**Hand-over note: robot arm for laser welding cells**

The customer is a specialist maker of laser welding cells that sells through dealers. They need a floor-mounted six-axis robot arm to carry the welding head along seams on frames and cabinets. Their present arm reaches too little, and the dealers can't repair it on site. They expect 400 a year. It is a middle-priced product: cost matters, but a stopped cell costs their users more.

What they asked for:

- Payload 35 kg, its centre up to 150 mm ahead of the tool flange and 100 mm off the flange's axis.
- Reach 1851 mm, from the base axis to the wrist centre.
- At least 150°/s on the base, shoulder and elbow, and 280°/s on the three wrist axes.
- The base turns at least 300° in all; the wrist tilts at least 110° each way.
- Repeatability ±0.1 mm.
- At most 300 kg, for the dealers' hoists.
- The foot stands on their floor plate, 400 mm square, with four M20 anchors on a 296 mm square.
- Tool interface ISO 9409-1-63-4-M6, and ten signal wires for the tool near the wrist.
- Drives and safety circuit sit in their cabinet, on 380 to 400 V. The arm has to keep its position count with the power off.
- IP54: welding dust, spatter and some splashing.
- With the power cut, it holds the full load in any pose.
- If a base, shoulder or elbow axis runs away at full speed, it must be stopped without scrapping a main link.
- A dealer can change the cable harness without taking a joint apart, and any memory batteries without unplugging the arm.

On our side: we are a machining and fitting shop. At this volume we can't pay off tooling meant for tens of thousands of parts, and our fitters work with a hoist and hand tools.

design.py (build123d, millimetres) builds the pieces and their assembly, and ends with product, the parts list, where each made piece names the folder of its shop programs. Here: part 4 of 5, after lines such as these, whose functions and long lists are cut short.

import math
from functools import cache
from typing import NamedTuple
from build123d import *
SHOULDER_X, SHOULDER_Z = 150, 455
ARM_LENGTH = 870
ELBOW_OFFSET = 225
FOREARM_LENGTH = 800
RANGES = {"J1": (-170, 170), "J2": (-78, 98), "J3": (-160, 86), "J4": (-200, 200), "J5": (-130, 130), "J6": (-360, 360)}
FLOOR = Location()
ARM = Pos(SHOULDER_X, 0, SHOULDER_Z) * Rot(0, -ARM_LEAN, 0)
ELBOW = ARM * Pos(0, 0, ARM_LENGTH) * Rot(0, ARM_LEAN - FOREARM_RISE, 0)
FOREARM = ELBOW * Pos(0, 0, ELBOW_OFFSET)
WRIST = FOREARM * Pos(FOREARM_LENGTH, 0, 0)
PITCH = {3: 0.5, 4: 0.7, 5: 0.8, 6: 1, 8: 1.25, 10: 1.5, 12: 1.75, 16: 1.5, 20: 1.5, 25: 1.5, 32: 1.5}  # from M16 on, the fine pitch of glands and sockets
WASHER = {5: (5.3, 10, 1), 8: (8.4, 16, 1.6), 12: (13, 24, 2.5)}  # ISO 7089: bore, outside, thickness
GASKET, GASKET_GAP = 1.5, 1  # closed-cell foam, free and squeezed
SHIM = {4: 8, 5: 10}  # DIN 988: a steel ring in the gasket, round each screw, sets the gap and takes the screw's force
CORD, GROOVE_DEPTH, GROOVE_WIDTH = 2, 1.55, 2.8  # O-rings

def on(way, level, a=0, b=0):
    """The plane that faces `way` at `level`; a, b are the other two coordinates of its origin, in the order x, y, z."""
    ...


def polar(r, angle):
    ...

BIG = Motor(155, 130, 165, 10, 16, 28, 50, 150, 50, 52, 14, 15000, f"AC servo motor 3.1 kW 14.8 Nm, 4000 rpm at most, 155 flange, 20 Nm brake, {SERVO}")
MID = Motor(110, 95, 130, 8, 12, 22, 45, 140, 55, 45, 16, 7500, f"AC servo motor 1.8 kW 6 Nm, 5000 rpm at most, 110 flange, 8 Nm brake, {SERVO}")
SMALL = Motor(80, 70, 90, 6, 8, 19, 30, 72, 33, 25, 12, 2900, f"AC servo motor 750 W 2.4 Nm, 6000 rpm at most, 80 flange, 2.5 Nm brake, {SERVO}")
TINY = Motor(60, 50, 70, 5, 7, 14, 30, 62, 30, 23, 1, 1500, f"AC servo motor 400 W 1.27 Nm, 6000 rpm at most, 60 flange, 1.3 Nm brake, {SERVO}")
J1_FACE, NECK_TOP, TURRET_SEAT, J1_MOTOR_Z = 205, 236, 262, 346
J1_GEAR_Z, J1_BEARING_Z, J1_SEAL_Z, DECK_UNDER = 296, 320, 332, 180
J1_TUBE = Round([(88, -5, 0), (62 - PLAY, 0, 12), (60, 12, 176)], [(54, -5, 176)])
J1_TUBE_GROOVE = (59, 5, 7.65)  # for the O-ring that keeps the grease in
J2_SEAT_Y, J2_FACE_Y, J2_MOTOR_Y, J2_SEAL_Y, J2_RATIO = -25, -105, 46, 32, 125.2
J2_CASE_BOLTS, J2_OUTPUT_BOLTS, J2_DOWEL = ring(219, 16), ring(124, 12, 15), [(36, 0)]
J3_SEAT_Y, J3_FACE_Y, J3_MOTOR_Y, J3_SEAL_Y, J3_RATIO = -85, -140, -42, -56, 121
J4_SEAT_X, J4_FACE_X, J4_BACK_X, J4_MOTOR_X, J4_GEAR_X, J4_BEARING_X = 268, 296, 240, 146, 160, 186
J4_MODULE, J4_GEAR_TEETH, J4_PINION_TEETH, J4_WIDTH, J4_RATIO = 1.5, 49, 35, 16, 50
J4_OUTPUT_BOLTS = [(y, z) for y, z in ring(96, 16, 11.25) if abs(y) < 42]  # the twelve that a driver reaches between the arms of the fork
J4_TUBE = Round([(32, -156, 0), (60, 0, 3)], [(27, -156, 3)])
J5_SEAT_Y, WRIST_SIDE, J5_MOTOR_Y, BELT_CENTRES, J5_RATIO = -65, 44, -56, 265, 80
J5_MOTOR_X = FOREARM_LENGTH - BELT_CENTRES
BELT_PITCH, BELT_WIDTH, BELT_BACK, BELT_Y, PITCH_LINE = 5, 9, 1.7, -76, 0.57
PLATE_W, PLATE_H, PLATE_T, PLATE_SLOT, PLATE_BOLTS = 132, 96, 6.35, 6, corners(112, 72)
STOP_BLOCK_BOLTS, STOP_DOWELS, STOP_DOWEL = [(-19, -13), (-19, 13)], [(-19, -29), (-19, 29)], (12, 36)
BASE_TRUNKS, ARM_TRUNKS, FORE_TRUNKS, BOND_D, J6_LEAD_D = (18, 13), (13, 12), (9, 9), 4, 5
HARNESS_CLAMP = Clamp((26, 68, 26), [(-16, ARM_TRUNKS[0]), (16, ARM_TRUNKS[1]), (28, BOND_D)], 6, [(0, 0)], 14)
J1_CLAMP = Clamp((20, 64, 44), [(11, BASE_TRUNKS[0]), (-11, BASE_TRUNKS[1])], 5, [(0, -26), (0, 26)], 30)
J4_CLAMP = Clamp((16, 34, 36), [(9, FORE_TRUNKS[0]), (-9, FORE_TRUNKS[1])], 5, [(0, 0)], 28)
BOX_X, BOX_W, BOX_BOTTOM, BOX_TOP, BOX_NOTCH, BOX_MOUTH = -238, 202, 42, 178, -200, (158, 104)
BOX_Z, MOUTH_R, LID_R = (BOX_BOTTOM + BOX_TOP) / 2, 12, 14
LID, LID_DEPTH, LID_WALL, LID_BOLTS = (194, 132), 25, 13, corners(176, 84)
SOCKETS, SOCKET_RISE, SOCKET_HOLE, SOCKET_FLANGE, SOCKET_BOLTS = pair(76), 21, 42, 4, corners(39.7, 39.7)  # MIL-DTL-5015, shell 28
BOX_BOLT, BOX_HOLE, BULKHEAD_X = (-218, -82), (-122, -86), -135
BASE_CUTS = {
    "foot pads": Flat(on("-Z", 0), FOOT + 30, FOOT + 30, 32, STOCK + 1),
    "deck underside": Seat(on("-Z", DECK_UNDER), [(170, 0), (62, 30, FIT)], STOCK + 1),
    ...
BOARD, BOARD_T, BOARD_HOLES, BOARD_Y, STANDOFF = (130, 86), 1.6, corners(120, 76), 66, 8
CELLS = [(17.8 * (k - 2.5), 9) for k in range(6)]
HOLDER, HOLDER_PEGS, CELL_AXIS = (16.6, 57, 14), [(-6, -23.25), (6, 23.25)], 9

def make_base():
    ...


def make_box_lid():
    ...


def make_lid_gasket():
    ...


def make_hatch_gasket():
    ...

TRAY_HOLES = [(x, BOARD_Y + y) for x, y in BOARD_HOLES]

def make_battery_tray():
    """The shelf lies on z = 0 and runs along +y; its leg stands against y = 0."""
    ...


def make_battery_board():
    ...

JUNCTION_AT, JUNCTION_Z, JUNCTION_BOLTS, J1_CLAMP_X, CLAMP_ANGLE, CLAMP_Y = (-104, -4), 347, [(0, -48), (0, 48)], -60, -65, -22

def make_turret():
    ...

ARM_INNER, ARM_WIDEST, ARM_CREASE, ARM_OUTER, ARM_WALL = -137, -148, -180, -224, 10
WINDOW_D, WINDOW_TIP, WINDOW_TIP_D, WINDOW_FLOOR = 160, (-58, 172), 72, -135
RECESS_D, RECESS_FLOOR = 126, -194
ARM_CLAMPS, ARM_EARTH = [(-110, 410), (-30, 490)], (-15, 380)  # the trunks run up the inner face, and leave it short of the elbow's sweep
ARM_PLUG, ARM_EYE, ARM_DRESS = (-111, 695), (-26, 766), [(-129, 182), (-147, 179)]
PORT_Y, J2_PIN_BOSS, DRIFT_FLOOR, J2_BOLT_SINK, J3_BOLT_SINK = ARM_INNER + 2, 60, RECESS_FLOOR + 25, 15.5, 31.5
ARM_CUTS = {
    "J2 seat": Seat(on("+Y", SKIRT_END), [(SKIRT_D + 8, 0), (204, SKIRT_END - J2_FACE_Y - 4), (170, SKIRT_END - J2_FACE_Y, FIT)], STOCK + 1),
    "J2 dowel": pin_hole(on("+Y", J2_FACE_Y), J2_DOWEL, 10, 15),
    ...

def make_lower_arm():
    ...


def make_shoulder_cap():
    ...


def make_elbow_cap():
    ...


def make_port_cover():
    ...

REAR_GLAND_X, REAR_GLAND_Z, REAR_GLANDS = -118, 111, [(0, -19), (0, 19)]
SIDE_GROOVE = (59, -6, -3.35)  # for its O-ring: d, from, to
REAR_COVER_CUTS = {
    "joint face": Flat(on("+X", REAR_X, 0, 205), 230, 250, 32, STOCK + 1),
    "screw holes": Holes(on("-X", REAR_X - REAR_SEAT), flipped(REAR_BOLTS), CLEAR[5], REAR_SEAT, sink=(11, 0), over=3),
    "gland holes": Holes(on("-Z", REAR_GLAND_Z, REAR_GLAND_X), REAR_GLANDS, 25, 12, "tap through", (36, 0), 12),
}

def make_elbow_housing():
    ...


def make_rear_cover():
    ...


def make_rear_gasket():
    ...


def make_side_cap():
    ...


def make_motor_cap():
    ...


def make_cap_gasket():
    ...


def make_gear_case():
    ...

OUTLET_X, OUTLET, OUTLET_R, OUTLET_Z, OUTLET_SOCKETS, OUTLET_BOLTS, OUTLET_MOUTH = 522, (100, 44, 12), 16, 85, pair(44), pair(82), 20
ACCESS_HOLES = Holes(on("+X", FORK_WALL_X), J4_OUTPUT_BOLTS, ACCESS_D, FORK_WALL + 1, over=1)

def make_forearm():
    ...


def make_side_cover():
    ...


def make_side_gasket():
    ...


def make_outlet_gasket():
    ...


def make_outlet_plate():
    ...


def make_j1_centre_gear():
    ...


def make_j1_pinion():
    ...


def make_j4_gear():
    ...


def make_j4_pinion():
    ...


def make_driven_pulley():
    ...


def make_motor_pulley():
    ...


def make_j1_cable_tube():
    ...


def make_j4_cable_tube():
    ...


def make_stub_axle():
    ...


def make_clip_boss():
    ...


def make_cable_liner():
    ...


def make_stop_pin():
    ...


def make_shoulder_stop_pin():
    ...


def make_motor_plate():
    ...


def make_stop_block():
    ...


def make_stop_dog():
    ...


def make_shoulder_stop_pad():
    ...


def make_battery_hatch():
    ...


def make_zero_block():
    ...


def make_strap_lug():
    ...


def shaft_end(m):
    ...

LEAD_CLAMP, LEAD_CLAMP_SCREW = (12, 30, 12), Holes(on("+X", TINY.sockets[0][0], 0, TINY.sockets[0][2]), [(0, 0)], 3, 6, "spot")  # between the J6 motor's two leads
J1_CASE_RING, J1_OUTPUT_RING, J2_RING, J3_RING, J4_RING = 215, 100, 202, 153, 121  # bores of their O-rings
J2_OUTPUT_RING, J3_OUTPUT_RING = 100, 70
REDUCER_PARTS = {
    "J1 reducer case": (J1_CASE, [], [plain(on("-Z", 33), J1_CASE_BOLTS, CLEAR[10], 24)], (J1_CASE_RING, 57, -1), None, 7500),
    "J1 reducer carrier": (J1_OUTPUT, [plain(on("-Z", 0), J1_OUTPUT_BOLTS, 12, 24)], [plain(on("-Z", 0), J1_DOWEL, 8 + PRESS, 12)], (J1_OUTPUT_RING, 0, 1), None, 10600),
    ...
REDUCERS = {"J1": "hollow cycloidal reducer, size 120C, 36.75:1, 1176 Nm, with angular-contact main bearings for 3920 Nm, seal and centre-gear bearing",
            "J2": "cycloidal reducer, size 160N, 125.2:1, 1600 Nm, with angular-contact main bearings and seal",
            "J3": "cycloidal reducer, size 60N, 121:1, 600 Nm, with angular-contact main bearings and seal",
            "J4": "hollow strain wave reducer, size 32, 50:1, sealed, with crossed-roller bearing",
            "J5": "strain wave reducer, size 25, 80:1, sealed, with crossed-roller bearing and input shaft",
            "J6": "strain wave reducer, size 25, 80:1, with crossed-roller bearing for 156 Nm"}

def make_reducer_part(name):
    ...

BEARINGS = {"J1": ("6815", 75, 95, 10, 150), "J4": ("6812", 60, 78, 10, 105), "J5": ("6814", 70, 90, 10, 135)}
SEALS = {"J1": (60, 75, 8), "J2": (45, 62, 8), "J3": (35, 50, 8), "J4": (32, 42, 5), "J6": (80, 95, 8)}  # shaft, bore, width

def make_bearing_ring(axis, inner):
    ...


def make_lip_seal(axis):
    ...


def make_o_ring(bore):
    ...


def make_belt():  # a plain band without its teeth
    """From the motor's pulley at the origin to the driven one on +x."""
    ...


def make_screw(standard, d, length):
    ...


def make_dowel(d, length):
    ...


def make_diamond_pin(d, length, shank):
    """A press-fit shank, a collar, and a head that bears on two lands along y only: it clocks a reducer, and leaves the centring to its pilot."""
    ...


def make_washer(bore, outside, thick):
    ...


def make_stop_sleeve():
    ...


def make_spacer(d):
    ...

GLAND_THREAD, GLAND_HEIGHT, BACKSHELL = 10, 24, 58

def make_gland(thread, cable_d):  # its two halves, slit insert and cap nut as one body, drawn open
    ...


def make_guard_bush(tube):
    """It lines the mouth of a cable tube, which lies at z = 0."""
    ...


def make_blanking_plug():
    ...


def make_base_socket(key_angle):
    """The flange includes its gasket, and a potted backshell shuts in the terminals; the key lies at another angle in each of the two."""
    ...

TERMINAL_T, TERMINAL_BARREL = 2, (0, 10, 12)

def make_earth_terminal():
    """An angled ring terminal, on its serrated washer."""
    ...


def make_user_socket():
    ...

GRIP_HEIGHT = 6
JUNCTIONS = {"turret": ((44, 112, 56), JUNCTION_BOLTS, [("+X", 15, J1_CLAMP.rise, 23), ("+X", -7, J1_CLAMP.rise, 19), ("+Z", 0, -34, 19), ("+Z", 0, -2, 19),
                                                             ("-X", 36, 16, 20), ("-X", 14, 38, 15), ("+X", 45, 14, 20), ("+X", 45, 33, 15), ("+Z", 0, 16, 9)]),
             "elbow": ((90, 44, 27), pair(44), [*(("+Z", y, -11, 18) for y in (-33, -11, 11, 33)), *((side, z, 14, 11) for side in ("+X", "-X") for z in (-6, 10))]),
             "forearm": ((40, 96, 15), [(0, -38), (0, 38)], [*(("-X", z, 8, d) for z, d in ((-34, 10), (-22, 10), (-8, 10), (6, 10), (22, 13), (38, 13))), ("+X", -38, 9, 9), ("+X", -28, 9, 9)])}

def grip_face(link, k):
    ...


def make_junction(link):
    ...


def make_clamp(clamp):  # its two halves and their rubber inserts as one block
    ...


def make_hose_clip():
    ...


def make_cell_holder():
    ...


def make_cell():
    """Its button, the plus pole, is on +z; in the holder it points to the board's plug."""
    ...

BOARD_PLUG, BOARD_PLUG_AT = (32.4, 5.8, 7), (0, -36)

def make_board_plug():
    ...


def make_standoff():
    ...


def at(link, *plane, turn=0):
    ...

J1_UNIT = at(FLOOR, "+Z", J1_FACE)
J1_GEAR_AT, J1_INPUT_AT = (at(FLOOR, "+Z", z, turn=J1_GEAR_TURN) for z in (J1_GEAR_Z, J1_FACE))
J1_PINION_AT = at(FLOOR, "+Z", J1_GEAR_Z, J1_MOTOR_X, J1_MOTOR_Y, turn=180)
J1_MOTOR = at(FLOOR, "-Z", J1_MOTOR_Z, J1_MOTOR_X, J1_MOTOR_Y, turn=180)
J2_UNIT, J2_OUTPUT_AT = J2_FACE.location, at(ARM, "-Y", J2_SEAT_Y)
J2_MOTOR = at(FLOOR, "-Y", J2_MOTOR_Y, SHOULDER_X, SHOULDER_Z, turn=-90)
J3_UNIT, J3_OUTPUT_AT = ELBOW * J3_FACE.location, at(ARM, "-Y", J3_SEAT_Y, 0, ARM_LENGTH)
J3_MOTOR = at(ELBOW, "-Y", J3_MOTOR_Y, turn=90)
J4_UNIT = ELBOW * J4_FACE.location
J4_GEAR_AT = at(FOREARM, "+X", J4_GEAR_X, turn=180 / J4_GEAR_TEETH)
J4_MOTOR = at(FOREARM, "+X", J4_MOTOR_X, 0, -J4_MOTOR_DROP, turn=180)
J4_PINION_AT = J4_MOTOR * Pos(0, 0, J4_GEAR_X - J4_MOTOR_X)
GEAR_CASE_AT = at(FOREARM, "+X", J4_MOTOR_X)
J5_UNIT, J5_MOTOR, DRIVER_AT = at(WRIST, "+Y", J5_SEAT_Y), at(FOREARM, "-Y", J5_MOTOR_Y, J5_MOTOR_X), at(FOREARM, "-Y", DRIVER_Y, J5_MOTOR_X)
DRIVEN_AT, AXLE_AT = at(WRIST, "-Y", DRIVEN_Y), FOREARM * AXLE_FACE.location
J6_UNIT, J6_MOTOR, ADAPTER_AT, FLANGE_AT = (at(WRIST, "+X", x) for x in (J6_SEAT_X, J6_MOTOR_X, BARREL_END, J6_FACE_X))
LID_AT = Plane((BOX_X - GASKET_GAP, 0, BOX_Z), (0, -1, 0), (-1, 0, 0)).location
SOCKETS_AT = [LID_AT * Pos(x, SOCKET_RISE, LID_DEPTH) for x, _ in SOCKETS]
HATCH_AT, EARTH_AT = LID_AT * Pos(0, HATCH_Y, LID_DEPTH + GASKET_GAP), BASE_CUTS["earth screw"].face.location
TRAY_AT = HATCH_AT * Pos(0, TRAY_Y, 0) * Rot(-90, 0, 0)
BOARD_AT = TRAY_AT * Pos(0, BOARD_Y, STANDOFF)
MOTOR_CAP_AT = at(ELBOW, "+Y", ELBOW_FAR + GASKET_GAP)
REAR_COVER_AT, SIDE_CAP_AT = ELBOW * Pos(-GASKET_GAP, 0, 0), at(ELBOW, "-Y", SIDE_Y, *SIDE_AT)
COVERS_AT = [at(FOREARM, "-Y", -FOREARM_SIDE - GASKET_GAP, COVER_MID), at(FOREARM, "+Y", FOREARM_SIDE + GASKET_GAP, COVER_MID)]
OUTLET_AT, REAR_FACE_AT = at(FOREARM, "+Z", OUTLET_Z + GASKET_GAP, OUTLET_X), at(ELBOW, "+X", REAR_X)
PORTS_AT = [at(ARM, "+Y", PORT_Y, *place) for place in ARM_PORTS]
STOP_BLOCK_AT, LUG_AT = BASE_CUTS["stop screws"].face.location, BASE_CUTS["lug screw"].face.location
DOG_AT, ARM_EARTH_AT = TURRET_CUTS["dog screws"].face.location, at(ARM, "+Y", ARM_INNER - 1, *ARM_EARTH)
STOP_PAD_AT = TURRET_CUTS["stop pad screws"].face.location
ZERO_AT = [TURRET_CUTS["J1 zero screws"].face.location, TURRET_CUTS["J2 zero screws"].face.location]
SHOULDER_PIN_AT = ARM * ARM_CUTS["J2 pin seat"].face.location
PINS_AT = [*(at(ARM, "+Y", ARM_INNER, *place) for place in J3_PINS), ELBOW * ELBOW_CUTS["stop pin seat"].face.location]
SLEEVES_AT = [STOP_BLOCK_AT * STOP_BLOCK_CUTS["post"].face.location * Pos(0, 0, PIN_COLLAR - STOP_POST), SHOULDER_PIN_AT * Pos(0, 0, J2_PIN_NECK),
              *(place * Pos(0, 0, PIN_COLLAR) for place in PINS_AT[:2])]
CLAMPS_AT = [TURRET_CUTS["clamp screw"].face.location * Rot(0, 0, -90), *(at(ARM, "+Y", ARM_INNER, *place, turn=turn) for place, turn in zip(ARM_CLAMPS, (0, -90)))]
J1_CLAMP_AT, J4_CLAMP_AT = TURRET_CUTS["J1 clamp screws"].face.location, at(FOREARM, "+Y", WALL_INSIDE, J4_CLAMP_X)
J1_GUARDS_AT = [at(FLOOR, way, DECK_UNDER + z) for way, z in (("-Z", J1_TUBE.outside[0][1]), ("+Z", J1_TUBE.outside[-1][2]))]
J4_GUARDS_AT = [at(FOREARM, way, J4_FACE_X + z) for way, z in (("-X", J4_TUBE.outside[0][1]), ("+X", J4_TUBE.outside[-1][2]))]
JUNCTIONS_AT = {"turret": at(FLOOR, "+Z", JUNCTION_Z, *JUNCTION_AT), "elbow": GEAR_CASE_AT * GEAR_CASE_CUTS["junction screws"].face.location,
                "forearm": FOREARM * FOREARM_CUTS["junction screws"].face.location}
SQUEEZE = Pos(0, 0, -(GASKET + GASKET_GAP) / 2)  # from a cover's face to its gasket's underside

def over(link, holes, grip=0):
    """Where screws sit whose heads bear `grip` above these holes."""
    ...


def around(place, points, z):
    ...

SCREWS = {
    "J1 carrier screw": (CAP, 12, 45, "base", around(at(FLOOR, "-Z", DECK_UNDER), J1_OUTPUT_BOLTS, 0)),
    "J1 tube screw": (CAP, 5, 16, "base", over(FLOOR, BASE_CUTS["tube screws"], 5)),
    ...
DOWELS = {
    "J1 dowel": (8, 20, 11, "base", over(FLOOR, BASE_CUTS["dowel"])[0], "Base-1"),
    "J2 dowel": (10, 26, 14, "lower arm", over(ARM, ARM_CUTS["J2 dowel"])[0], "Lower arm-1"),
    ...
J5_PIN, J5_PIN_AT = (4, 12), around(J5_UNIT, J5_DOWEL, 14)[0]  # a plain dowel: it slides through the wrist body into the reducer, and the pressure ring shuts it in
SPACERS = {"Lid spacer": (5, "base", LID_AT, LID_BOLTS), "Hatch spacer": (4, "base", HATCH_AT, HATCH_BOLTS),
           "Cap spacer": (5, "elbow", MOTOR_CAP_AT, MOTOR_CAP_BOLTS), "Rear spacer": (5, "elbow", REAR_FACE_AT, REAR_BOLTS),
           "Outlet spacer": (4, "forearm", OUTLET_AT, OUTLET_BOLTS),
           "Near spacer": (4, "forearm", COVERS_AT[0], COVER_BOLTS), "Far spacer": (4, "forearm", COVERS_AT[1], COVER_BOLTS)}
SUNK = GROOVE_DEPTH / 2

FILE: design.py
# Faces that have no groove get anaerobic flange sealant: at the gear case, the J4 tube, the forearm's neck, the J5 reducer, the axle, the adapter, the J6 case and the nose.
# Name: bore, body, place
O_RINGS = {
    "J1 tube O-ring": (58.5, "base", at(FLOOR, "+Z", DECK_UNDER + sum(J1_TUBE_GROOVE[1:]) / 2)),
    "J1 carrier O-ring": (J1_OUTPUT_RING, "base", J1_UNIT * Pos(0, 0, SUNK)),
    "J1 case O-ring": (J1_CASE_RING, "turret", at(FLOOR, "-Z", TURRET_SEAT - SUNK)),
    "J1 motor O-ring": (BIG.pilot + 3, "turret", J1_MOTOR * Pos(0, 0, -SUNK)),
    "J2 case O-ring": (J2_RING, "turret", J2_UNIT * Pos(0, 0, SUNK)),
    "J2 motor O-ring": (BIG.pilot + 3, "turret", J2_MOTOR * Pos(0, 0, -SUNK)),
    "J2 output O-ring": (J2_OUTPUT_RING, "lower arm", at(ARM, "-Y", J2_FACE_Y + SUNK)),
    "J3 output O-ring": (J3_OUTPUT_RING, "lower arm", at(ARM, "-Y", J3_FACE_Y + SUNK, 0, ARM_LENGTH)),
    "J3 case O-ring": (J3_RING, "elbow", J3_UNIT * Pos(0, 0, SUNK)),
    "J3 motor O-ring": (MID.pilot + 3, "elbow", J3_MOTOR * Pos(0, 0, -SUNK)),
    "J4 case O-ring": (J4_RING, "elbow", J4_UNIT * Pos(0, 0, SUNK)),
    "J4 motor O-ring": (SMALL.pilot + 3, "elbow", J4_MOTOR * Pos(0, 0, -SUNK)),
    "J6 motor O-ring": (TINY.pilot + 3, "wrist", J6_MOTOR * Pos(0, 0, -SUNK)),
    "Side cap O-ring": (58.5, "elbow", SIDE_CAP_AT * Pos(0, 0, sum(SIDE_GROOVE[1:]) / 2)),
}
# Size: motor, and for each copy its axis, its place and the body of its case
MOTORS = {"Big motor": (BIG, [("J1", J1_MOTOR, "turret"), ("J2", J2_MOTOR, "turret")]), "Elbow motor": (MID, [("J3", J3_MOTOR, "elbow")]),
          "Small motor": (SMALL, [("J4", J4_MOTOR, "elbow"), ("J5", J5_MOTOR, "forearm")]), "Wrist motor": (TINY, [("J6", J6_MOTOR, "wrist")])}


def copies(piece, places):
    return [place * piece for place in places]


def screws(name):
    standard, d, length, _, places = SCREWS[name]
    return copies(make_screw(standard, d, length), places)


def spacers(name):
    d, _, place, bolts = SPACERS[name]
    return copies(make_spacer(d), around(place, bolts, -GASKET_GAP))


def dowel(name):
    d, length, shank, _, mouth, _ = DOWELS[name]
    return mouth * Pos(0, 0, -shank) * make_diamond_pin(d, length, shank)


def o_ring(name):
    return O_RINGS[name][2] * make_o_ring(O_RINGS[name][0])


def motors(name, make, turns=(0, 0)):
    motor, uses = MOTORS[name]
    return copies(make(motor), [place * Rot(0, 0, turn) for (_, place, _), turn in zip(uses, turns)])


# ---------------------------------------------------------------- the product's tables
def point(place, *local):
    return [round(v, 3) for v in (place * Pos(*local)).position]


def way(place, *local):
    return [round(v, 6) for v in (place * Pos(*local)).position - place.position]


def each(name, count=None):
    return [f"{name}-{k + 1}" for k in range(count or len(SCREWS[name][4]))]


def one(*names):
    return [name if name[-1].isdigit() and "-" in name[-3:] or name[0] == "@" else f"{name}-1" for name in names]


def put(names, place=FLOOR, toward=(0, 0, 1), travel=60):
    """These copies go in together, from that side of a frame."""
    return {"put": one(*([names] if isinstance(names, str) else names)), "from": way(place, *toward), "travel": travel}


def steer(names, place, *moves):
    """These copies leave their place by several straight moves, and go in the same way."""
    return {"put": one(*names), "path": [way(place, *move) for move in moves]}


def drive(name, travel=None):
    """The screws of that name go in, in one step if they are parallel."""
    _, _, length, _, places = SCREWS[name]
    if all(way(place, 0, 0, 1) == way(places[0], 0, 0, 1) for place in places):
        return [put(each(name), places[0], travel=travel or length + 10)]
    return [put(copy, place, travel=travel or length + 10) for copy, place in zip(each(name), places)]


def group(name, first, *steps):
    return {"group": name, "steps": [{"put": one(*([first] if isinstance(first, str) else first))}, *steps]}


def lay(gasket, spacer, place, toward, travel=60):
    """The spacers are pushed into their gasket, which is then laid on its face."""
    name = spacer.replace("spacer", "gasket").lower()
    return [group(name, gasket, put(each(spacer, len(SPACERS[spacer][3])), place, toward, 10)), put(f"@{name}", place, toward, travel)]


def motor(name, k=1):
    return [f"{name} {part}-{k}" for part in ("stator", "rotor", "brake", "encoder")]


def reducer(axis):
    return [name for name in REDUCER_PARTS if name.startswith(axis)]


def gears(axis):
    """A reducer without its input, which is supplied loose."""
    return reducer(axis)[:-1]


def threads(sets):
    return [{"male": False, "d": holes.d, "pitch": PITCH[holes.d], "from": point(place, 0, 0, 0), "to": point(place, 0, 0, -holes.depth)} for holes in sets for place in holes.places()]


def male(d, length):
    return [{"male": True, "d": d, "pitch": PITCH[d], "from": [0, 0, 0], "to": [0, 0, -length]}]


def made(name, material, finish):
    return {name: {"folder": name.lower().replace(" ", "_"), "material": material, "finish": finish}}


def bought(name, what, material, finish, grams, **more):
    return {name: {"bought": what, "material": material, "finish": finish, "grams": grams, **more}}


WHITE, BLACK, DARK = "#f1f1ef paint", "#1c1c1e paint", "#2e2f31 paint"
A356 = "aluminium A356"  # the foundry heat-treats it to T6 before it is machined; that step is left out
ALUMINIUM, GEAR_STEEL, RUBBER = "aluminium 6061-T6", "case-hardening steel 16MnCr5", "rubber NBR"
UP, DOWN, NEAR, FAR, FRONT, BACK = (0, 0, 1), (0, 0, -1), (0, -1, 0), (0, 1, 0), (1, 0, 0), (-1, 0, 0)
WASHERS_AT = [*over(ARM, ARM_CUTS["J2 bolts"], -J2_BOLT_SINK), *over(ARM, ARM_CUTS["J3 bolts"], -J3_BOLT_SINK)]
J2_WASHERS, J3_WASHERS = each("Output washer", len(WASHERS_AT))[:len(J2_OUTPUT_BOLTS)], each("Output washer", len(WASHERS_AT))[len(J2_OUTPUT_BOLTS):]
ACCESS_PLUGS = each("Blanking plug", len(J4_OUTPUT_BOLTS))


def pieces():
    table = {}
    for material, finish, names in (
            ("cast iron", WHITE, ["Base"]), ("ductile iron", WHITE, ["Turret"]),
            (A356, WHITE, ["Box lid", "Lower arm", "Elbow housing", "Rear cover", "Forearm", "Side cover", "Wrist body"]),
            (A356, DARK, ["Motor cap"]), (A356, "aluminium", ["Gear case"]),
            (ALUMINIUM, WHITE, ["Battery hatch", "Side cap", "Wrist nose", "Outlet plate", "Zero block", "Strap lug", "Clip boss"]),
            (ALUMINIUM, "aluminium", ["J6 adapter", "Motor pulley", "Driven pulley"]),
            ("aluminium 5052-H32", WHITE, ["Shoulder cap", "Elbow cap", "Port cover"]),
            (GEAR_STEEL, "steel", ["J1 centre gear", "J1 pinion", "J4 gear", "J4 pinion"]),
            ("steel C45", "blackened steel", ["J1 cable tube", "J4 cable tube", "Stub axle"]),
            ("steel C45", WHITE, ["Stop block", "Stop dog", "Stop pin", "Shoulder stop pin", "Shoulder stop pad"]),
            ("alloy steel 42CrMo4", "#55575a steel", ["Tool flange"]),
            ("mild steel S235", "zinc steel", ["Motor plate", "Pressure ring"]), ("steel DC01", "zinc steel", ["Battery tray"]),
            ("acetal (POM)", "white plastic", ["Cable liner"]), ("FR4", "green", ["Battery board"]),
            ("foam", "black rubber", ["Lid gasket", "Hatch gasket", "Cap gasket", "Rear gasket", "Side gasket", "Outlet gasket"])):  # closed-cell CR
        for name in names:
            table |= made(name, material, finish)
    for name, (m, _) in MOTORS.items():
        for part, share, finish in (("stator", 0.55, BLACK), ("rotor", 0.22, "steel"), ("brake", 0.18, BLACK), ("encoder", 0.05, BLACK)):
            table |= bought(f"{name} {part}", m.name, "steel", finish, round(share * m.grams))
        table[f"{name} rotor"]["threads"] = threads([shaft_end(m)])
    table["Wrist motor brake"]["threads"] = threads([LEAD_CLAMP_SCREW])
    for name, (_, tapped, _, _, _, grams) in REDUCER_PARTS.items():
        table |= bought(name, REDUCERS[name[:2]], "steel", "#9a9c9f steel" if "case" in name else "steel", grams, threads=threads(tapped))
    for axis, (number, bore, outside, width, grams) in BEARINGS.items():
        for side in ("inner", "outer"):
            table |= bought(f"{axis} bearing {side}", f"ball bearing {number}-2RS {bore} x {outside} x {width}", "bearing steel 100Cr6", "steel", grams / 2)
    for axis, (shaft, bore, width) in SEALS.items():
        table |= bought(f"{axis} seal", f"radial shaft seal {shaft} x {bore} x {width}", "rubber FKM", "black rubber", round(bore * width / 25))
    table |= {name: {"bought": f"ORING {bore}x{CORD}", "material": RUBBER, "finish": "black rubber"} for name, (bore, _, _) in O_RINGS.items()}
    for name, (d, length, *_) in DOWELS.items():
        table |= bought(name, f"diamond locating pin {d} x {length}, hardened, with collar and press-fit shank", "bearing steel 100Cr6", "steel", round(d * d * length / 170, 1))
    table["J5 dowel"] = {"bought": f"ISO2338 {J5_PIN[0]}x{J5_PIN[1]}"}
    for name, (d, *_) in SPACERS.items():
        table |= bought(name, f"shim ring DIN 988 {d} x {SHIM[d]} x {GASKET_GAP}", "stainless steel 304", "steel", 0.4)
    for name, (standard, d, length, _, _) in SCREWS.items():
        if standard == "plug":
            table |= bought(name, f"flanged socket plug M{d} x {PITCH[d]} with bonded seal", "steel", "blackened steel", d * d // 10, threads=male(d, length))
        else:
            table[name] = {"bought": f"{standard} M{d}x{length}", "finish": "zinc steel" if name in ("J2 motor screw", "J1 motor screw", "Flange screw") else "blackened steel"}
    for link, (size, _, _) in JUNCTIONS.items():
        table |= bought(f"{link.capitalize()} junction", f"junction box {size[0]} x {size[1]} x {size[2]} with split cable grips, for keyed 600 V crimp plugs, IP65", "PA6-GF30 V0", "black plastic", round(math.prod(size) / 1000))
    for name, key_position in (("Power socket", "N"), ("Signal socket", "X")):
        table |= bought(name, f"circular flange socket 28-21, key {key_position}, 37 poles, 500 V 13 A, IP67, with flange gasket and potted backshell", "aluminium", "#8d8f92 paint", 170)
    return (table | {"Standoff": {"bought": f"STANDOFF M3x{STANDOFF}"}, "Plate washer": {"bought": "ISO7089 M5"}, "Earth washer": {"bought": "ISO7089 M8"}}
            | {"Output washer": {"bought": "ISO7089 M12", "finish": "blackened steel"}}  # 300 HV
            | bought("Stop dowel", "hardened dowel pin ISO 8734 12 x 36", "bearing steel 100Cr6", "steel", 32)
            | bought("Pulley washer", "shaft end washer 4.3 x 18 x 1.5", "steel", "zinc steel", 3)
            | bought("Timing belt", "timing belt HTD 700-5M-9", "rubber CR", "black rubber", 22)
            | bought("Stop sleeve", "polyurethane buffer sleeve 24 x 32 x 18", "TPU", "#e8e7e2 plastic", 9)
            | bought("Cable gland", "split cable gland M25 x 1.5, 11 to 14 mm, IP66", "PC", "black plastic", 16, threads=male(25, GLAND_THREAD))
            | bought("Bulkhead gland", "split cable gland M32 x 1.5, 13 to 19 mm, IP66", "PC", "black plastic", 24, threads=male(32, GLAND_THREAD))
            | bought("J1 guard bush", "edge guard bush for a 54 mm bore", "PA6", "black plastic", 4)
            | bought("J4 guard bush", "edge guard bush for a 27 mm bore", "PA6", "black plastic", 2)
            | bought("Blanking plug", "push-in blanking plug for a 12 mm hole", "rubber EPDM", "black rubber", 1)
            | bought("Earth terminal", "angled ring terminal M5 for 2.5 mm2, with serrated washer", "copper", "tin", 3)
            | bought("User socket", "panel socket M12, 5 poles, 60 V 4 A, IP67, with seal and cap", "PA6", "white plastic", 15, threads=male(16, 10))
            | bought("Harness clamp", "split cable clamp with rubber inserts, 13, 12 and 4 mm", "PP", "black plastic", 40)
            | bought("J1 clamp", "split twin cable clamp with rubber inserts, 18 and 13 mm", "PP", "black plastic", 45)
            | bought("J4 clamp", "split twin cable clamp with rubber inserts, 9 mm", "PP", "black plastic", 18)
            | bought("Lead clamp", "split twin cable clamp with rubber inserts, 5 mm", "PP", "black plastic", 4)
            | bought("Hose clip", "P-clip 16 mm for the process hoses", "steel", WHITE, 10)
            | bought("Cell holder", "cell holder 1 x AA, Keystone 2460", "PP", "black plastic", 4)
            | bought("Backup cell", "primary lithium cell ER14505 3.6 V 2.6 Ah", "steel", "#6a4c9c plastic", 18)
            | bought("Board plug", "keyed header JST XH, 12 poles", "PA6", "white plastic", 1))


def bodies():
    table = {
        "base": [],
        "turret": one("Turret", "J1 reducer case", "J1 bearing outer", "J1 seal", "Stop dog", "Shoulder stop pad", *each("Zero block", 2), "Harness clamp", "J1 clamp", "Turret junction", "J2 reducer case", "J2 seal"),
        "lower arm": one("Lower arm", "J2 reducer output", "J3 reducer output", "Shoulder cap", "Elbow cap", *each("Port cover", 2), *each("Harness clamp", 3)[1:], "Earth terminal-2",
                         "Clip boss", "Hose clip", "Shoulder stop pin", *each("Stop pin", 2), *each("Stop sleeve", 4)[1:], *J2_WASHERS, *J3_WASHERS),
        "elbow": one("Elbow housing", "J3 reducer case", "J3 seal", "Cap gasket", "Motor cap", "Rear gasket", "Rear cover", "Side cap", *each("Cable gland", 2), "Stop pin-3",
                     "J4 reducer case", "Gear case", "J4 bearing outer", "J4 seal", "Elbow junction"),
        "forearm": one("Forearm", "J4 reducer output", "J4 cable tube", *each("Side gasket", 2), *each("Side cover", 2), "Outlet gasket", "Outlet plate", *each("User socket", 2), "Forearm junction",
                       "Motor plate", *each("Plate washer", 4), "Timing belt", "J5 reducer case", "Stub axle", "Cable liner", "J5 bearing inner", "J4 clamp", *each("J4 guard bush", 2), *ACCESS_PLUGS),
        "wrist": one("Wrist body", "J5 reducer output", "J5 bearing outer", "J6 adapter", "J6 reducer case", "Wrist nose", "J6 seal", "J5 dowel", "Pressure ring", "Lead clamp"),
        "flange": one("Tool flange", "J6 reducer output"),
        "J1 centre gear": one("J1 reducer input", "J1 centre gear", "J1 bearing inner"), "J1 rotor": one("J1 pinion"),
        "J2 rotor": one("J2 reducer input"), "J3 rotor": one("J3 reducer input"),
        "J4 input": one("J4 reducer input", "J4 gear", "J4 bearing inner"), "J4 rotor": one("J4 pinion"),
        "J5 input": one("J5 reducer input", "Driven pulley", "Pulley washer"), "J5 rotor": one("Motor pulley"),
        "J6 rotor": one("J6 reducer input")}
    for name, (_, uses) in MOTORS.items():
        for k, (axis, _, body) in enumerate(uses):
            stator, rotor, brake, encoder = motor(name, k + 1)
            table[body] += [stator, brake, encoder]
            table[f"{axis} rotor"].append(rotor)
    for name, (_, _, _, body, _) in SCREWS.items():
        table[body] += each(name)
    for name, (_, body, _, bolts) in SPACERS.items():
        table[body] += each(name, len(bolts))
    for name, (_, _, _, body, _, _) in DOWELS.items():
        table[body] += one(name)
    for name, (_, body, _) in O_RINGS.items():
        table[body] += one(name)
    return table


def hinge(name, carrier, body, place, axis=UP, pose=0):
    joint = {"name": name, "type": "hinge", "on": carrier, "moves": body, "at": point(place, 0, 0, 0), "axis": way(place, *axis)}
    return joint | ({"range": [limit - pose for limit in RANGES[name]]} if name in RANGES else {})


# The harness and the grease have no steps here. Each ready-plugged cable is led through its open holes and tubes, and the split glands and clamps
# are closed round it, before its cover goes on; each grease room is filled before its last plug
def order():
    return [
        {"put": ["Base-1"]}, put(each("Bulkhead gland", 2), toward=BACK, travel=130), *drive("J1 inlet plug"), put("Earth terminal", toward=BACK, travel=130), *drive("Earth screw", 130),
        put("J1 dowel", travel=40), put("J1 carrier O-ring", travel=40),
        group("J1 input", "J1 reducer input", put("J1 centre gear"), *drive("J1 gear screw"), put(["J1 bearing inner", "J1 bearing outer"])),
        group("J1 drive", gears("J1"), put("@J1 input")),
        group("turret", "Turret", put("J1 seal", toward=DOWN, travel=100), put("J1 case O-ring", toward=DOWN), put("@J1 drive", toward=DOWN, travel=100), *drive("J1 case screw")),
        put("@turret", travel=80), *drive("J1 carrier screw"),
        group("J1 tube", "J1 cable tube", {"put": ["J1 tube O-ring-1"], "in_place": "opened"}, put("J1 guard bush-1", toward=DOWN), put("J1 guard bush-2")),
        put("@J1 tube", toward=DOWN, travel=380), *drive("J1 tube screw"),
        group("J1 motor", motor("Big motor"), put("J1 pinion", toward=DOWN), *drive("J1 set screw")),
        put("J1 motor O-ring"), put("@J1 motor", travel=320), *drive("J1 motor screw"), *drive("J1 grease plug"),
        put("J2 case O-ring", toward=NEAR, travel=130), put(gears("J2"), toward=NEAR, travel=180), *drive("J2 case screw"), *drive("Rim screw"),
        group("J2 motor", motor("Big motor", 2), put("J2 reducer input", toward=NEAR), *drive("J2 draw bolt")),
        put("J2 seal", toward=FAR, travel=220), put("J2 motor O-ring", toward=FAR, travel=200), put("@J2 motor", toward=FAR, travel=300), *drive("J2 motor screw"), *drive("J2 grease plug"),
        put("Shoulder stop pad"), *drive("Stop pad screw", 90),
        put("Stop dog", DOG_AT), *drive("Dog screw"), put("Zero block-1", ZERO_AT[0]), *drive("J1 zero screw"), put("Zero block-2", ZERO_AT[1]), *drive("J2 zero screw"),
        put(each("Stop dowel", 2), STOP_BLOCK_AT), group("J1 stop", "Stop block", put("Stop sleeve-1")), put("@J1 stop", STOP_BLOCK_AT), *drive("Stop block screw"),
        put("Strap lug", LUG_AT), *drive("Lug screw"), *drive("Strap screw"), put("Earth washer"), *drive("Earth bolt"),
        put("Turret junction"), *drive("Turret junction screw"), put("J1 clamp"), *drive("J1 clamp screw"), put("Harness clamp", CLAMPS_AT[0]), *drive("Clamp screw"),
        group("lower arm", "Lower arm", put(["J2 dowel", "J3 dowel"], toward=FAR), put(["Shoulder stop pin", *each("Stop pin", 2)], toward=FAR, travel=120),
              *drive("Arm pin screw"), *drive("Pin lock screw"), put(each("Stop sleeve", 4)[1:], toward=FAR), put(each("Port cover", 2), toward=FAR), *drive("Port cover screw"),
              put([*each("Harness clamp", 3)[1:], "Earth terminal-2"], toward=FAR), *drive("Arm clamp screw"), *drive("Arm earth screw"), *drive("Drift plug", 70),
              *drive("Core plug"), put("Clip boss", toward=NEAR), put("Hose clip", toward=NEAR), *drive("Clip screw"), *drive("Dress-pack screw")),
        put("J2 output O-ring", toward=NEAR), put("@lower arm", toward=NEAR, travel=130), put(J2_WASHERS, toward=NEAR, travel=120), *drive("J2 output screw"),
        put("Shoulder cap", toward=NEAR, travel=110), *drive("Shoulder cap screw"),
        group("J4 drive", reducer("J4"), put(["J4 bearing inner", "J4 bearing outer"], FOREARM, BACK), put("J4 gear", FOREARM, BACK), *drive("J4 gear screw")),
        group("gear case", "Gear case", put("J4 seal", FOREARM, BACK), *drive("J4 grease plug")),
        group("J4 motor", motor("Small motor"), put("J4 pinion", FOREARM, FRONT), *drive("J4 set screw")),
        group("rear cover", "Rear cover", put(each("Cable gland", 2), ELBOW, DOWN)),
        group("J3 motor", motor("Elbow motor"), put("J3 reducer input", toward=NEAR), *drive("J3 draw bolt")),
        group("J4 tube", "J4 cable tube", put("J4 guard bush-1", FOREARM, BACK), put("J4 guard bush-2", FOREARM, FRONT)),
        group("side cap", "Side cap", {"put": ["Side cap O-ring-1"], "in_place": "opened"}),
        group("elbow", "Elbow housing", put("J3 case O-ring", toward=NEAR), put(gears("J3"), toward=NEAR, travel=90), *drive("J3 case screw"), put("J3 output O-ring", toward=NEAR),
              put("J3 seal", toward=FAR, travel=170), *drive("J3 grease plug"), put("J3 motor O-ring", toward=FAR, travel=160), put("@J3 motor", toward=FAR, travel=240), *drive("J3 motor screw"),
              *lay("Cap gasket", "Cap spacer", ELBOW, FAR, 120), put("Motor cap", toward=FAR, travel=130), *drive("Motor cap screw"), put("Stop pin-3", toward=NEAR), *drive("Elbow pin screw"),
              put("J4 case O-ring", ELBOW, FRONT), put("@J4 drive", ELBOW, FRONT, 150), *drive("J4 case screw"),
              put("@gear case", ELBOW, BACK, 320), *drive("Gear case screw"), put("J4 motor O-ring", ELBOW, BACK, 220), put("@J4 motor", ELBOW, BACK, 260), *drive("J4 motor screw"),
              put("@J4 tube", ELBOW, FRONT, 180), *drive("J4 tube screw"), steer(["Elbow junction"], ELBOW, (-40, 0, 0), (0, 0, -15), (-200, 0, 0)),
              *drive("Elbow junction screw"), *drive("Access plug")),
        put("@elbow", toward=FAR, travel=60), put(J3_WASHERS, toward=NEAR, travel=80), *drive("J3 output screw"), put("Elbow cap", toward=NEAR), *drive("Elbow cap screw"),
        group("forearm", "Forearm", put("J4 dowel", FOREARM, BACK), *lay("Outlet gasket", "Outlet spacer", FOREARM, UP), put("Outlet plate", FOREARM),
              *drive("Outlet screw"), put(each("User socket", 2), FOREARM)),
        put("@forearm", FOREARM, FRONT), *drive("J4 output screw", 600), put(ACCESS_PLUGS, FOREARM, FRONT, 220), put("J4 clamp", toward=FAR, travel=130), *drive("J4 clamp screw", 130),
        put("Wrist body", FOREARM, FRONT, 170), put(reducer("J5"), toward=NEAR), *drive("J5 case screw"),
        put("J5 dowel", toward=FAR, travel=130), put("Pressure ring", toward=FAR, travel=130), *drive("J5 output screw"),
        group("axle", "Stub axle", put(["J5 bearing inner", "J5 bearing outer"], toward=NEAR), put("Cable liner", toward=FAR), *drive("Liner screw")),
        put("@axle", toward=FAR), *drive("Axle screw"),
        group("J5 motor", motor("Small motor", 2), put("Motor plate", toward=NEAR), *drive("J5 motor screw"), put("Motor pulley", toward=NEAR), *drive("J5 set screw")),
        put("@J5 motor", toward=NEAR, travel=170), put(each("Plate washer", 4), toward=NEAR), put("Driven pulley", toward=NEAR), put("Pulley washer", toward=NEAR), *drive("Pulley screw"),
        {"put": ["Timing belt-1"], "in_place": "wound"}, *drive("Motor plate screw"),  # the belt is laid over the pulleys, then tensioned by sliding the plate
        group("J6 drive", "J6 adapter", put("J6 motor O-ring", WRIST, BACK), put(motor("Wrist motor"), WRIST, BACK), *drive("J6 motor screw"),
              put("J6 reducer input", WRIST, FRONT), *drive("J6 draw bolt")),
        put("@J6 drive", WRIST, FRONT, 150), put(gears("J6"), WRIST, FRONT), *drive("J6 case screw"), put("Lead clamp", toward=FAR), *drive("Lead clamp screw", 60),
        group("flange", "Tool flange", put("J6 dowel", WRIST, BACK)), put("@flange", WRIST, FRONT), *drive("Flange screw"),
        group("nose", "Wrist nose", put("J6 seal", WRIST, FRONT)), put("@nose", WRIST, FRONT), *drive("Nose screw"),
        put("Forearm junction", toward=FAR), *drive("Forearm junction screw"),
        *lay("Side gasket-1", "Near spacer", FOREARM, NEAR), put("Side cover-1", toward=NEAR), *drive("Near cover screw"),
        *lay("Side gasket-2", "Far spacer", FOREARM, FAR), put("Side cover-2", toward=FAR), *drive("Far cover screw"),
        *lay("Rear gasket", "Rear spacer", ELBOW, BACK), put("@rear cover", ELBOW, BACK, 120), *drive("Rear cover screw"), put("@side cap", toward=NEAR), *drive("Side cap screw"),
        group("lid", "Box lid", put(["Power socket", "Signal socket"], toward=BACK, travel=80), *drive("Socket screw")),
        *lay("Lid gasket", "Lid spacer", FLOOR, BACK), put("@lid", toward=BACK), *drive("Lid screw"),
        group("board", "Battery board", put([*each("Cell holder", 6), "Board plug"])), group("tray", "Battery tray", put(each("Standoff", 4), toward=DOWN)),
        group("drawer", "Battery hatch", put("@tray", toward=FRONT), *drive("Tray screw"), put("@board"), *drive("Board screw"), put(each("Backup cell", 6), travel=20)),
        *lay("Hatch gasket", "Hatch spacer", FLOOR, BACK), put("@drawer", toward=BACK, travel=130), *drive("Hatch screw")]


LINKS = {"base": FLOOR, "turret": FLOOR, "lower arm": ARM, "elbow": ELBOW, "forearm": FOREARM, "wrist": WRIST}
SOCKET_X, SOCKET_Z = BOX_X - GASKET_GAP - LID_DEPTH + BACKSHELL, BOX_Z + SOCKET_RISE  # where the cables leave the base sockets


def cable(d, *runs):
    """A run is a link and corners in its frame. Each corner is rounded as widely as its legs allow, to eight diameters at most."""
    marks = [(link, (LINKS[link] * Pos(*corner)).position) for link, *run in runs for corner in run]
    legs = [b - a for (_, a), (_, b) in zip(marks, marks[1:])]
    turns = [0, *(a.get_angle(b) for a, b in zip(legs, legs[1:])), 0]
    shares = [math.tan(math.radians(turn / 2)) for turn in turns]
    room = [leg.length / max(a + b, 1e-6) for leg, a, b in zip(legs, shares, shares[1:])]
    through = []
    for k, (link, corner) in enumerate(marks):
        heading = legs[max(k - 1, 0)].normalized()
        points = [(corner, heading)]
        if turns[k] > 1:
            r, steps, inward = min(*room[k - 1:k + 1], 8 * d), math.ceil(turns[k] / 20), heading.cross(legs[k]).cross(heading).normalized()
            points = [(corner + heading * r * (s - shares[k]) + inward * r * (1 - c), heading * c + inward * s) for c, s in (polar(1, turns[k] * n / steps) for n in range(steps + 1))]
        for place, direction in points:
            if not through or math.dist(tuple(place), through[-1][1]) > 1:
                through.append([link, [round(v, 2) for v in place], [round(v, 4) for v in direction]])
    return {"d": d, "finish": "black rubber", "through": through}


def outlet(link, place, *local, reach=0):
    """A cable's end in a link's frame, and the first corner, `reach` straight out from it."""
    return [tuple((LINKS[link].inverse() * place * Pos(*local) * Pos(0, 0, out)).position) for out in (0, reach)]


def grip(link, k, reach):
    return outlet(link, JUNCTIONS_AT[link] * grip_face(link, k).location, 0, 0, GRIP_HEIGHT, reach=reach)


def clamped(link, place, clamp, k, *along):
    """Places on the axis of a clamp's hole."""
    return [outlet(link, place, x, clamp.holes[k][0], clamp.rise)[0] for x in along]


def abreast(k, *rows):
    """Corners of the cable from hole k of a harness clamp; a row is a corner of the bundle's middle line, and the way across it."""
    return [tuple(Vector(corner) + Vector(across) * HARNESS_CLAMP.holes[k][0]) for corner, across in rows]


def lead(link, motor_type, place, k, reach):
    return outlet(link, place * on("+X", *motor_type.sockets[k]).location, 0, 0, 0, reach=reach)


def shoulder_loop(k):
    """From the turret's junction through the clamp on the drum, in an S that lets J2 go right forward, to the first clamp on the arm."""
    slack = abreast(k, ((-42, -30, 632), FAR), ((-320, 60, 450), (0.35, 1, 0.2)), ((-425, 64, 608), (0.75, 0.9, -0.55)))
    return [("turret", *grip("turret", (2, 3, 8)[k], 46), *clamped("turret", CLAMPS_AT[0], HARNESS_CLAMP, k, -52, -13, 13, 60), *slack),
            ("lower arm", *clamped("lower arm", CLAMPS_AT[1], HARNESS_CLAMP, k, -58, -13, 13))]


def trunks(k):
    """The power trunk (0) or the signal trunk (1): to the turret, on to the elbow, on to the forearm. Each is clamped on both sides of every joint."""
    side, y = 1 - 2 * k, J1_CLAMP.holes[k][0]
    slack = [(-85, 38 * side, SOCKET_Z), (66, 104 * side, SOCKET_Z), (66, 104 * side, 20), (6, y, 20)]  # in the pedestal: it takes J1's twist, and lets the lid come off
    first = cable(BASE_TRUNKS[k], ("base", (SOCKET_X, 38 * side, SOCKET_Z), (BULKHEAD_X + 13, 38 * side, SOCKET_Z), *slack, (6, y, DECK_UNDER)),
                  ("turret", (6, y, 320), *clamped("turret", J1_CLAMP_AT, J1_CLAMP, k, 6 - J1_CLAMP_X, 10), grip("turret", k, 0)[0]))
    (x, z), (_, foot), level = ARM_CLAMPS[1], ARM_CLAMPS[0], ARM_INNER + HARNESS_CLAMP.rise
    gland = [(REAR_GLAND_X - GASKET_GAP, REAR_GLANDS[k][1], z) for z in (14, REAR_GLAND_Z - GLAND_HEIGHT, REAR_GLAND_Z + 12, 190)]
    second = cable(ARM_TRUNKS[k], *shoulder_loop(k),
                   ("lower arm", *abreast(k, ((x, level, foot), (1, 0, -1))), *clamped("lower arm", CLAMPS_AT[2], HARNESS_CLAMP, k, -13, 13),
                    *abreast(k, ((x, level, z + 70), (1, 0, 1)), ((-140, level, z + 70), UP))),
                   ("elbow", *abreast(k, ((-190, -10, -290), (0.3, 0.8, 0.5)), ((-235, 0, -70), FAR)), *gland, *grip("elbow", 1 + k, 95)[::-1]))
    y, under = -5.5 * side, 22 * k - 18
    third = cable(FORE_TRUNKS[k], ("elbow", *grip("elbow", 3 * k, 34), (79, y, ELBOW_OFFSET - 3), (120, y, ELBOW_OFFSET - 3)),
                  ("forearm", (325, y, -3), *clamped("forearm", J4_CLAMP_AT, J4_CLAMP, k, -35, -8, 8, 28 + 8 * k), (478 + 8 * k, under, -54), (577 + 10 * side, under, -54),
                   *grip("forearm", 5 - k, 62)[::-1]))
    return [first, second, third]


def arm_bond():
    """The lower arm's own earth lead."""
    ring_end = outlet("lower arm", ARM_EARTH_AT, *TERMINAL_BARREL, reach=28)
    x, y, z = ring_end[1]
    return cable(BOND_D, *shoulder_loop(2), ("lower arm", *clamped("lower arm", CLAMPS_AT[1], HARNESS_CLAMP, 2, 35), (x - 30, y, z), *ring_end[::-1]))


def motor_leads(k):
    """The power and brake leads (0) or the encoder leads (1) of the six motors."""
    big, small, x = 14 - 5 * k, 6 - k, MID.sockets[k][1]
    hanging = ([(176, 92, 302), (140, 68, 361), (78, 44, 360)], [(118, 120, 330), (108, 72, 371), (76, 44, 373)])[k]
    r, end = 43 - 7.5 * k, lead("wrist", TINY, J6_MOTOR, 1 - k, 50)
    u, y, z = end[1]
    coil = [(FOREARM_LENGTH + a, y, b) for a, b in ((-20, r), (r, r), (r, -r - 7), (-r - 4, -r - 7), (-r - 4, z), (u, z))]  # once round J5
    return [cable(big, ("turret", *lead("turret", BIG, J1_MOTOR, k, 78 - 10 * k), *grip("turret", 4 + k, 46 + 14 * k)[::-1])),
            cable(big, ("turret", *lead("turret", BIG, J2_MOTOR, k, 62 - 28 * k), *hanging, *grip("turret", 6 + k, 30)[::-1])),
            cable(small + 1, ("elbow", (x, 115, 64), (x, 30, 64), (x / 2 - 8, 38, 135), (x / 2 + 10, 66, 200), *grip("elbow", 4 + k, 25)[::-1])),
            cable(small, ("elbow", *lead("elbow", SMALL, J4_MOTOR, k, 23), *grip("elbow", 6 + k, 24)[::-1])),
            cable(small, ("forearm", *lead("forearm", SMALL, J5_MOTOR, k, 22), *grip("forearm", 3 - k, 46)[::-1])),
            cable(J6_LEAD_D, ("forearm", *grip("forearm", 6 + k, 14), *coil), ("wrist", (u, y - 20, z), end[0]))]


def user_lead(k):
    x = OUTLET_X + OUTLET_SOCKETS[k][0]
    return cable(5, ("forearm", (x, 0, OUTLET_Z + GASKET_GAP + 2), (x, 0, 73), (x, 0, 55), (580 + 15 * k, 42 - 22 * k, 52 - 6 * k), *grip("forearm", k, 50)[::-1]))


def cables():
    header, ring_end, low = outlet("base", BOARD_AT, *BOARD_PLUG_AT, BOARD_T + 2, reach=6), outlet("base", EARTH_AT, *TERMINAL_BARREL, reach=80), SOCKET_Z - 10
    bow = [(x, y, low - 19) for x, y in ((-195, 50), (-160, 50), (-160, 0))]  # over the cells: long enough for the drawer
    backup = cable(4, ("base", *header, (header[1][0], 0, low - 19), *bow, (-166, -27, low), (SOCKET_X, -27, low)))
    earth = cable(3.6, ("base", *ring_end, (ring_end[1][0], 0, low + 32), (-176, 0, low + 32), (-176, 24, SOCKET_Z + 4), (SOCKET_X, 24, SOCKET_Z + 4)))
    return [*trunks(0), *trunks(1), arm_bond(), *motor_leads(0), *motor_leads(1), user_lead(0), user_lead(1), backup, earth]


if __name__ == "__main__":
    assembly = Compound(children=[
        FLOOR * make_base(),  # Base-1

        LID_AT * SQUEEZE * make_lid_gasket(),  # Lid gasket-1
        LID_AT * make_box_lid(),  # Box lid-1
        SOCKETS_AT[0] * make_base_socket(0),  # Power socket-1
        SOCKETS_AT[1] * make_base_socket(110),  # Signal socket-1
        *copies(make_gland(32, BASE_TRUNKS[0]), over(FLOOR, BASE_CUTS["gland holes"])),  # Bulkhead gland
        *copies(make_earth_terminal(), [EARTH_AT, ARM_EARTH_AT]),  # Earth terminal
        HATCH_AT * SQUEEZE * make_hatch_gasket(),  # Hatch gasket-1
        HATCH_AT * make_battery_hatch(),  # Battery hatch-1
        TRAY_AT * make_battery_tray(),  # Battery tray-1
        *copies(make_standoff(), around(TRAY_AT, TRAY_HOLES, 0)),  # Standoff
        BOARD_AT * make_battery_board(),  # Battery board-1
        *copies(make_cell_holder(), around(BOARD_AT, CELLS, BOARD_T)),  # Cell holder
        *copies(make_cell(), [place * on("-Y", 25.15, 0, CELL_AXIS).location for place in around(BOARD_AT, CELLS, BOARD_T)]),  # Backup cell
        BOARD_AT * Pos(*BOARD_PLUG_AT, BOARD_T) * make_board_plug(),  # Board plug-1
        STOP_BLOCK_AT * make_stop_block(),  # Stop block-1
        *copies(make_stop_pin(), PINS_AT),  # Stop pin
        SHOULDER_PIN_AT * make_shoulder_stop_pin(),  # Shoulder stop pin-1
        *copies(make_stop_sleeve(), SLEEVES_AT),  # Stop sleeve
        *copies(make_dowel(*STOP_DOWEL), over(FLOOR, BASE_CUTS["stop dowels"], -STOP_DOWEL[1] / 2)),  # Stop dowel
        LUG_AT * make_strap_lug(),  # Strap lug-1
        at(FLOOR, "+Z", DECK_UNDER) * make_j1_cable_tube(),  # J1 cable tube-1
        *copies(make_guard_bush(J1_TUBE), J1_GUARDS_AT),  # J1 guard bush
        J1_UNIT * make_reducer_part("J1 reducer case"),  # J1 reducer case-1
        J1_UNIT * make_reducer_part("J1 reducer carrier"),  # J1 reducer carrier-1
        J1_INPUT_AT * make_reducer_part("J1 reducer input"),  # J1 reducer input-1
        J1_GEAR_AT * make_j1_centre_gear(),  # J1 centre gear-1
        J1_PINION_AT * make_j1_pinion(),  # J1 pinion-1
        at(FLOOR, "+Z", J1_BEARING_Z) * make_bearing_ring("J1", True),  # J1 bearing inner-1
        at(FLOOR, "+Z", J1_BEARING_Z) * make_bearing_ring("J1", False),  # J1 bearing outer-1
        at(FLOOR, "+Z", J1_SEAL_Z) * make_lip_seal("J1"),  # J1 seal-1
        FLOOR * make_turret(),  # Turret-1
        DOG_AT * make_stop_dog(),  # Stop dog-1
        STOP_PAD_AT * make_shoulder_stop_pad(),  # Shoulder stop pad-1
        *copies(make_zero_block(), ZERO_AT),  # Zero block
        *copies(make_clamp(HARNESS_CLAMP), CLAMPS_AT),  # Harness clamp
        J1_CLAMP_AT * make_clamp(J1_CLAMP),  # J1 clamp-1
        JUNCTIONS_AT["turret"] * make_junction("turret"),  # Turret junction-1
        J2_UNIT * make_reducer_part("J2 reducer case"),  # J2 reducer case-1
        J2_OUTPUT_AT * make_reducer_part("J2 reducer output"),  # J2 reducer output-1
        J2_UNIT * Rot(0, 0, -90) * make_reducer_part("J2 reducer input"),  # J2 reducer input-1
        at(FLOOR, "+Y", J2_SEAL_Y, SHOULDER_X, SHOULDER_Z) * make_lip_seal("J2"),  # J2 seal-1
        ARM * make_lower_arm(),  # Lower arm-1
        at(ARM, "-Y", WINDOW_FLOOR) * make_shoulder_cap(),  # Shoulder cap-1
        at(ARM, "-Y", RECESS_FLOOR, 0, ARM_LENGTH) * make_elbow_cap(),  # Elbow cap-1
        *copies(make_washer(*WASHER[12]), WASHERS_AT),  # Output washer
        *copies(make_port_cover(), PORTS_AT),  # Port cover
        *copies(make_gland(25, ARM_TRUNKS[0]), over(REAR_COVER_AT, REAR_COVER_CUTS["gland holes"])),  # Cable gland
        at(ARM, "-Y", ARM_OUTER, *ARM_EYE) * make_clip_boss(),  # Clip boss-1
        at(ARM, "-Y", ARM_OUTER - 6, *ARM_EYE, turn=-40) * make_hose_clip(),  # Hose clip-1
        J3_UNIT * make_reducer_part("J3 reducer case"),  # J3 reducer case-1
        J3_OUTPUT_AT * make_reducer_part("J3 reducer output"),  # J3 reducer output-1
        J3_UNIT * Rot(0, 0, 90) * make_reducer_part("J3 reducer input"),  # J3 reducer input-1
        at(ELBOW, "+Y", J3_SEAL_Y) * make_lip_seal("J3"),  # J3 seal-1
        ELBOW * make_elbow_housing(),  # Elbow housing-1
        MOTOR_CAP_AT * SQUEEZE * make_cap_gasket(),  # Cap gasket-1
        MOTOR_CAP_AT * make_motor_cap(),  # Motor cap-1
        REAR_FACE_AT * SQUEEZE * make_rear_gasket(),  # Rear gasket-1
        REAR_COVER_AT * make_rear_cover(),  # Rear cover-1
        SIDE_CAP_AT * make_side_cap(),  # Side cap-1
        J4_UNIT * make_reducer_part("J4 reducer case"),  # J4 reducer case-1
        J4_UNIT * make_reducer_part("J4 reducer output"),  # J4 reducer output-1
        J4_UNIT * Rot(0, 0, 180 / J4_GEAR_TEETH) * make_reducer_part("J4 reducer input"),  # J4 reducer input-1
        GEAR_CASE_AT * make_gear_case(),  # Gear case-1
        J4_GEAR_AT * make_j4_gear(),  # J4 gear-1
        J4_PINION_AT * make_j4_pinion(),  # J4 pinion-1
        at(FOREARM, "+X", J4_BEARING_X) * make_bearing_ring("J4", True),  # J4 bearing inner-1
        at(FOREARM, "+X", J4_BEARING_X) * make_bearing_ring("J4", False),  # J4 bearing outer-1
        at(FOREARM, "-X", J4_MOTOR_X + SEALS["J4"][2]) * make_lip_seal("J4"),  # J4 seal-1
        at(FOREARM, "+X", J4_FACE_X) * make_j4_cable_tube(),  # J4 cable tube-1
        *copies(make_guard_bush(J4_TUBE), J4_GUARDS_AT),  # J4 guard bush
        JUNCTIONS_AT["elbow"] * make_junction("elbow"),  # Elbow junction-1
        FOREARM * make_forearm(),  # Forearm-1
        *copies(make_blanking_plug(), over(FOREARM, ACCESS_HOLES, 0.3)),  # Blanking plug
        J4_CLAMP_AT * make_clamp(J4_CLAMP),  # J4 clamp-1
        *copies(make_side_gasket(), [place * SQUEEZE for place in COVERS_AT]),  # Side gasket
        *copies(make_side_cover(), COVERS_AT),  # Side cover
        OUTLET_AT * SQUEEZE * make_outlet_gasket(),  # Outlet gasket-1
        OUTLET_AT * make_outlet_plate(),  # Outlet plate-1
        *copies(make_user_socket(), around(OUTLET_AT, OUTLET_SOCKETS, OUTLET[2])),  # User socket
        JUNCTIONS_AT["forearm"] * make_junction("forearm"),  # Forearm junction-1
        over(FLOOR, BASE_CUTS["earth bolt"], -1)[0] * make_washer(*WASHER[8]),  # Earth washer-1
        J5_MOTOR * make_motor_plate(),  # Motor plate-1
        *copies(make_washer(*WASHER[5]), around(J5_MOTOR, PLATE_BOLTS, PLATE_T)),  # Plate washer
        DRIVER_AT * make_motor_pulley(),  # Motor pulley-1
        DRIVEN_AT * make_driven_pulley(),  # Driven pulley-1
        DRIVEN_AT * Pos(0, 0, 7) * make_washer(4.3, 18, 1.5),  # Pulley washer-1
        at(FOREARM, "-Y", BELT_Y, J5_MOTOR_X) * make_belt(),  # Timing belt-1
        J5_UNIT * make_reducer_part("J5 reducer case"),  # J5 reducer case-1
        J5_UNIT * make_reducer_part("J5 reducer output"),  # J5 reducer output-1
        J5_UNIT * make_reducer_part("J5 reducer input"),  # J5 reducer input-1
        AXLE_AT * make_stub_axle(),  # Stub axle-1
        AXLE_AT * Pos(0, 0, 7) * make_cable_liner(),  # Cable liner-1
        at(WRIST, "-Y", WRIST_SIDE) * make_bearing_ring("J5", True),  # J5 bearing inner-1
        at(WRIST, "-Y", WRIST_SIDE) * make_bearing_ring("J5", False),  # J5 bearing outer-1
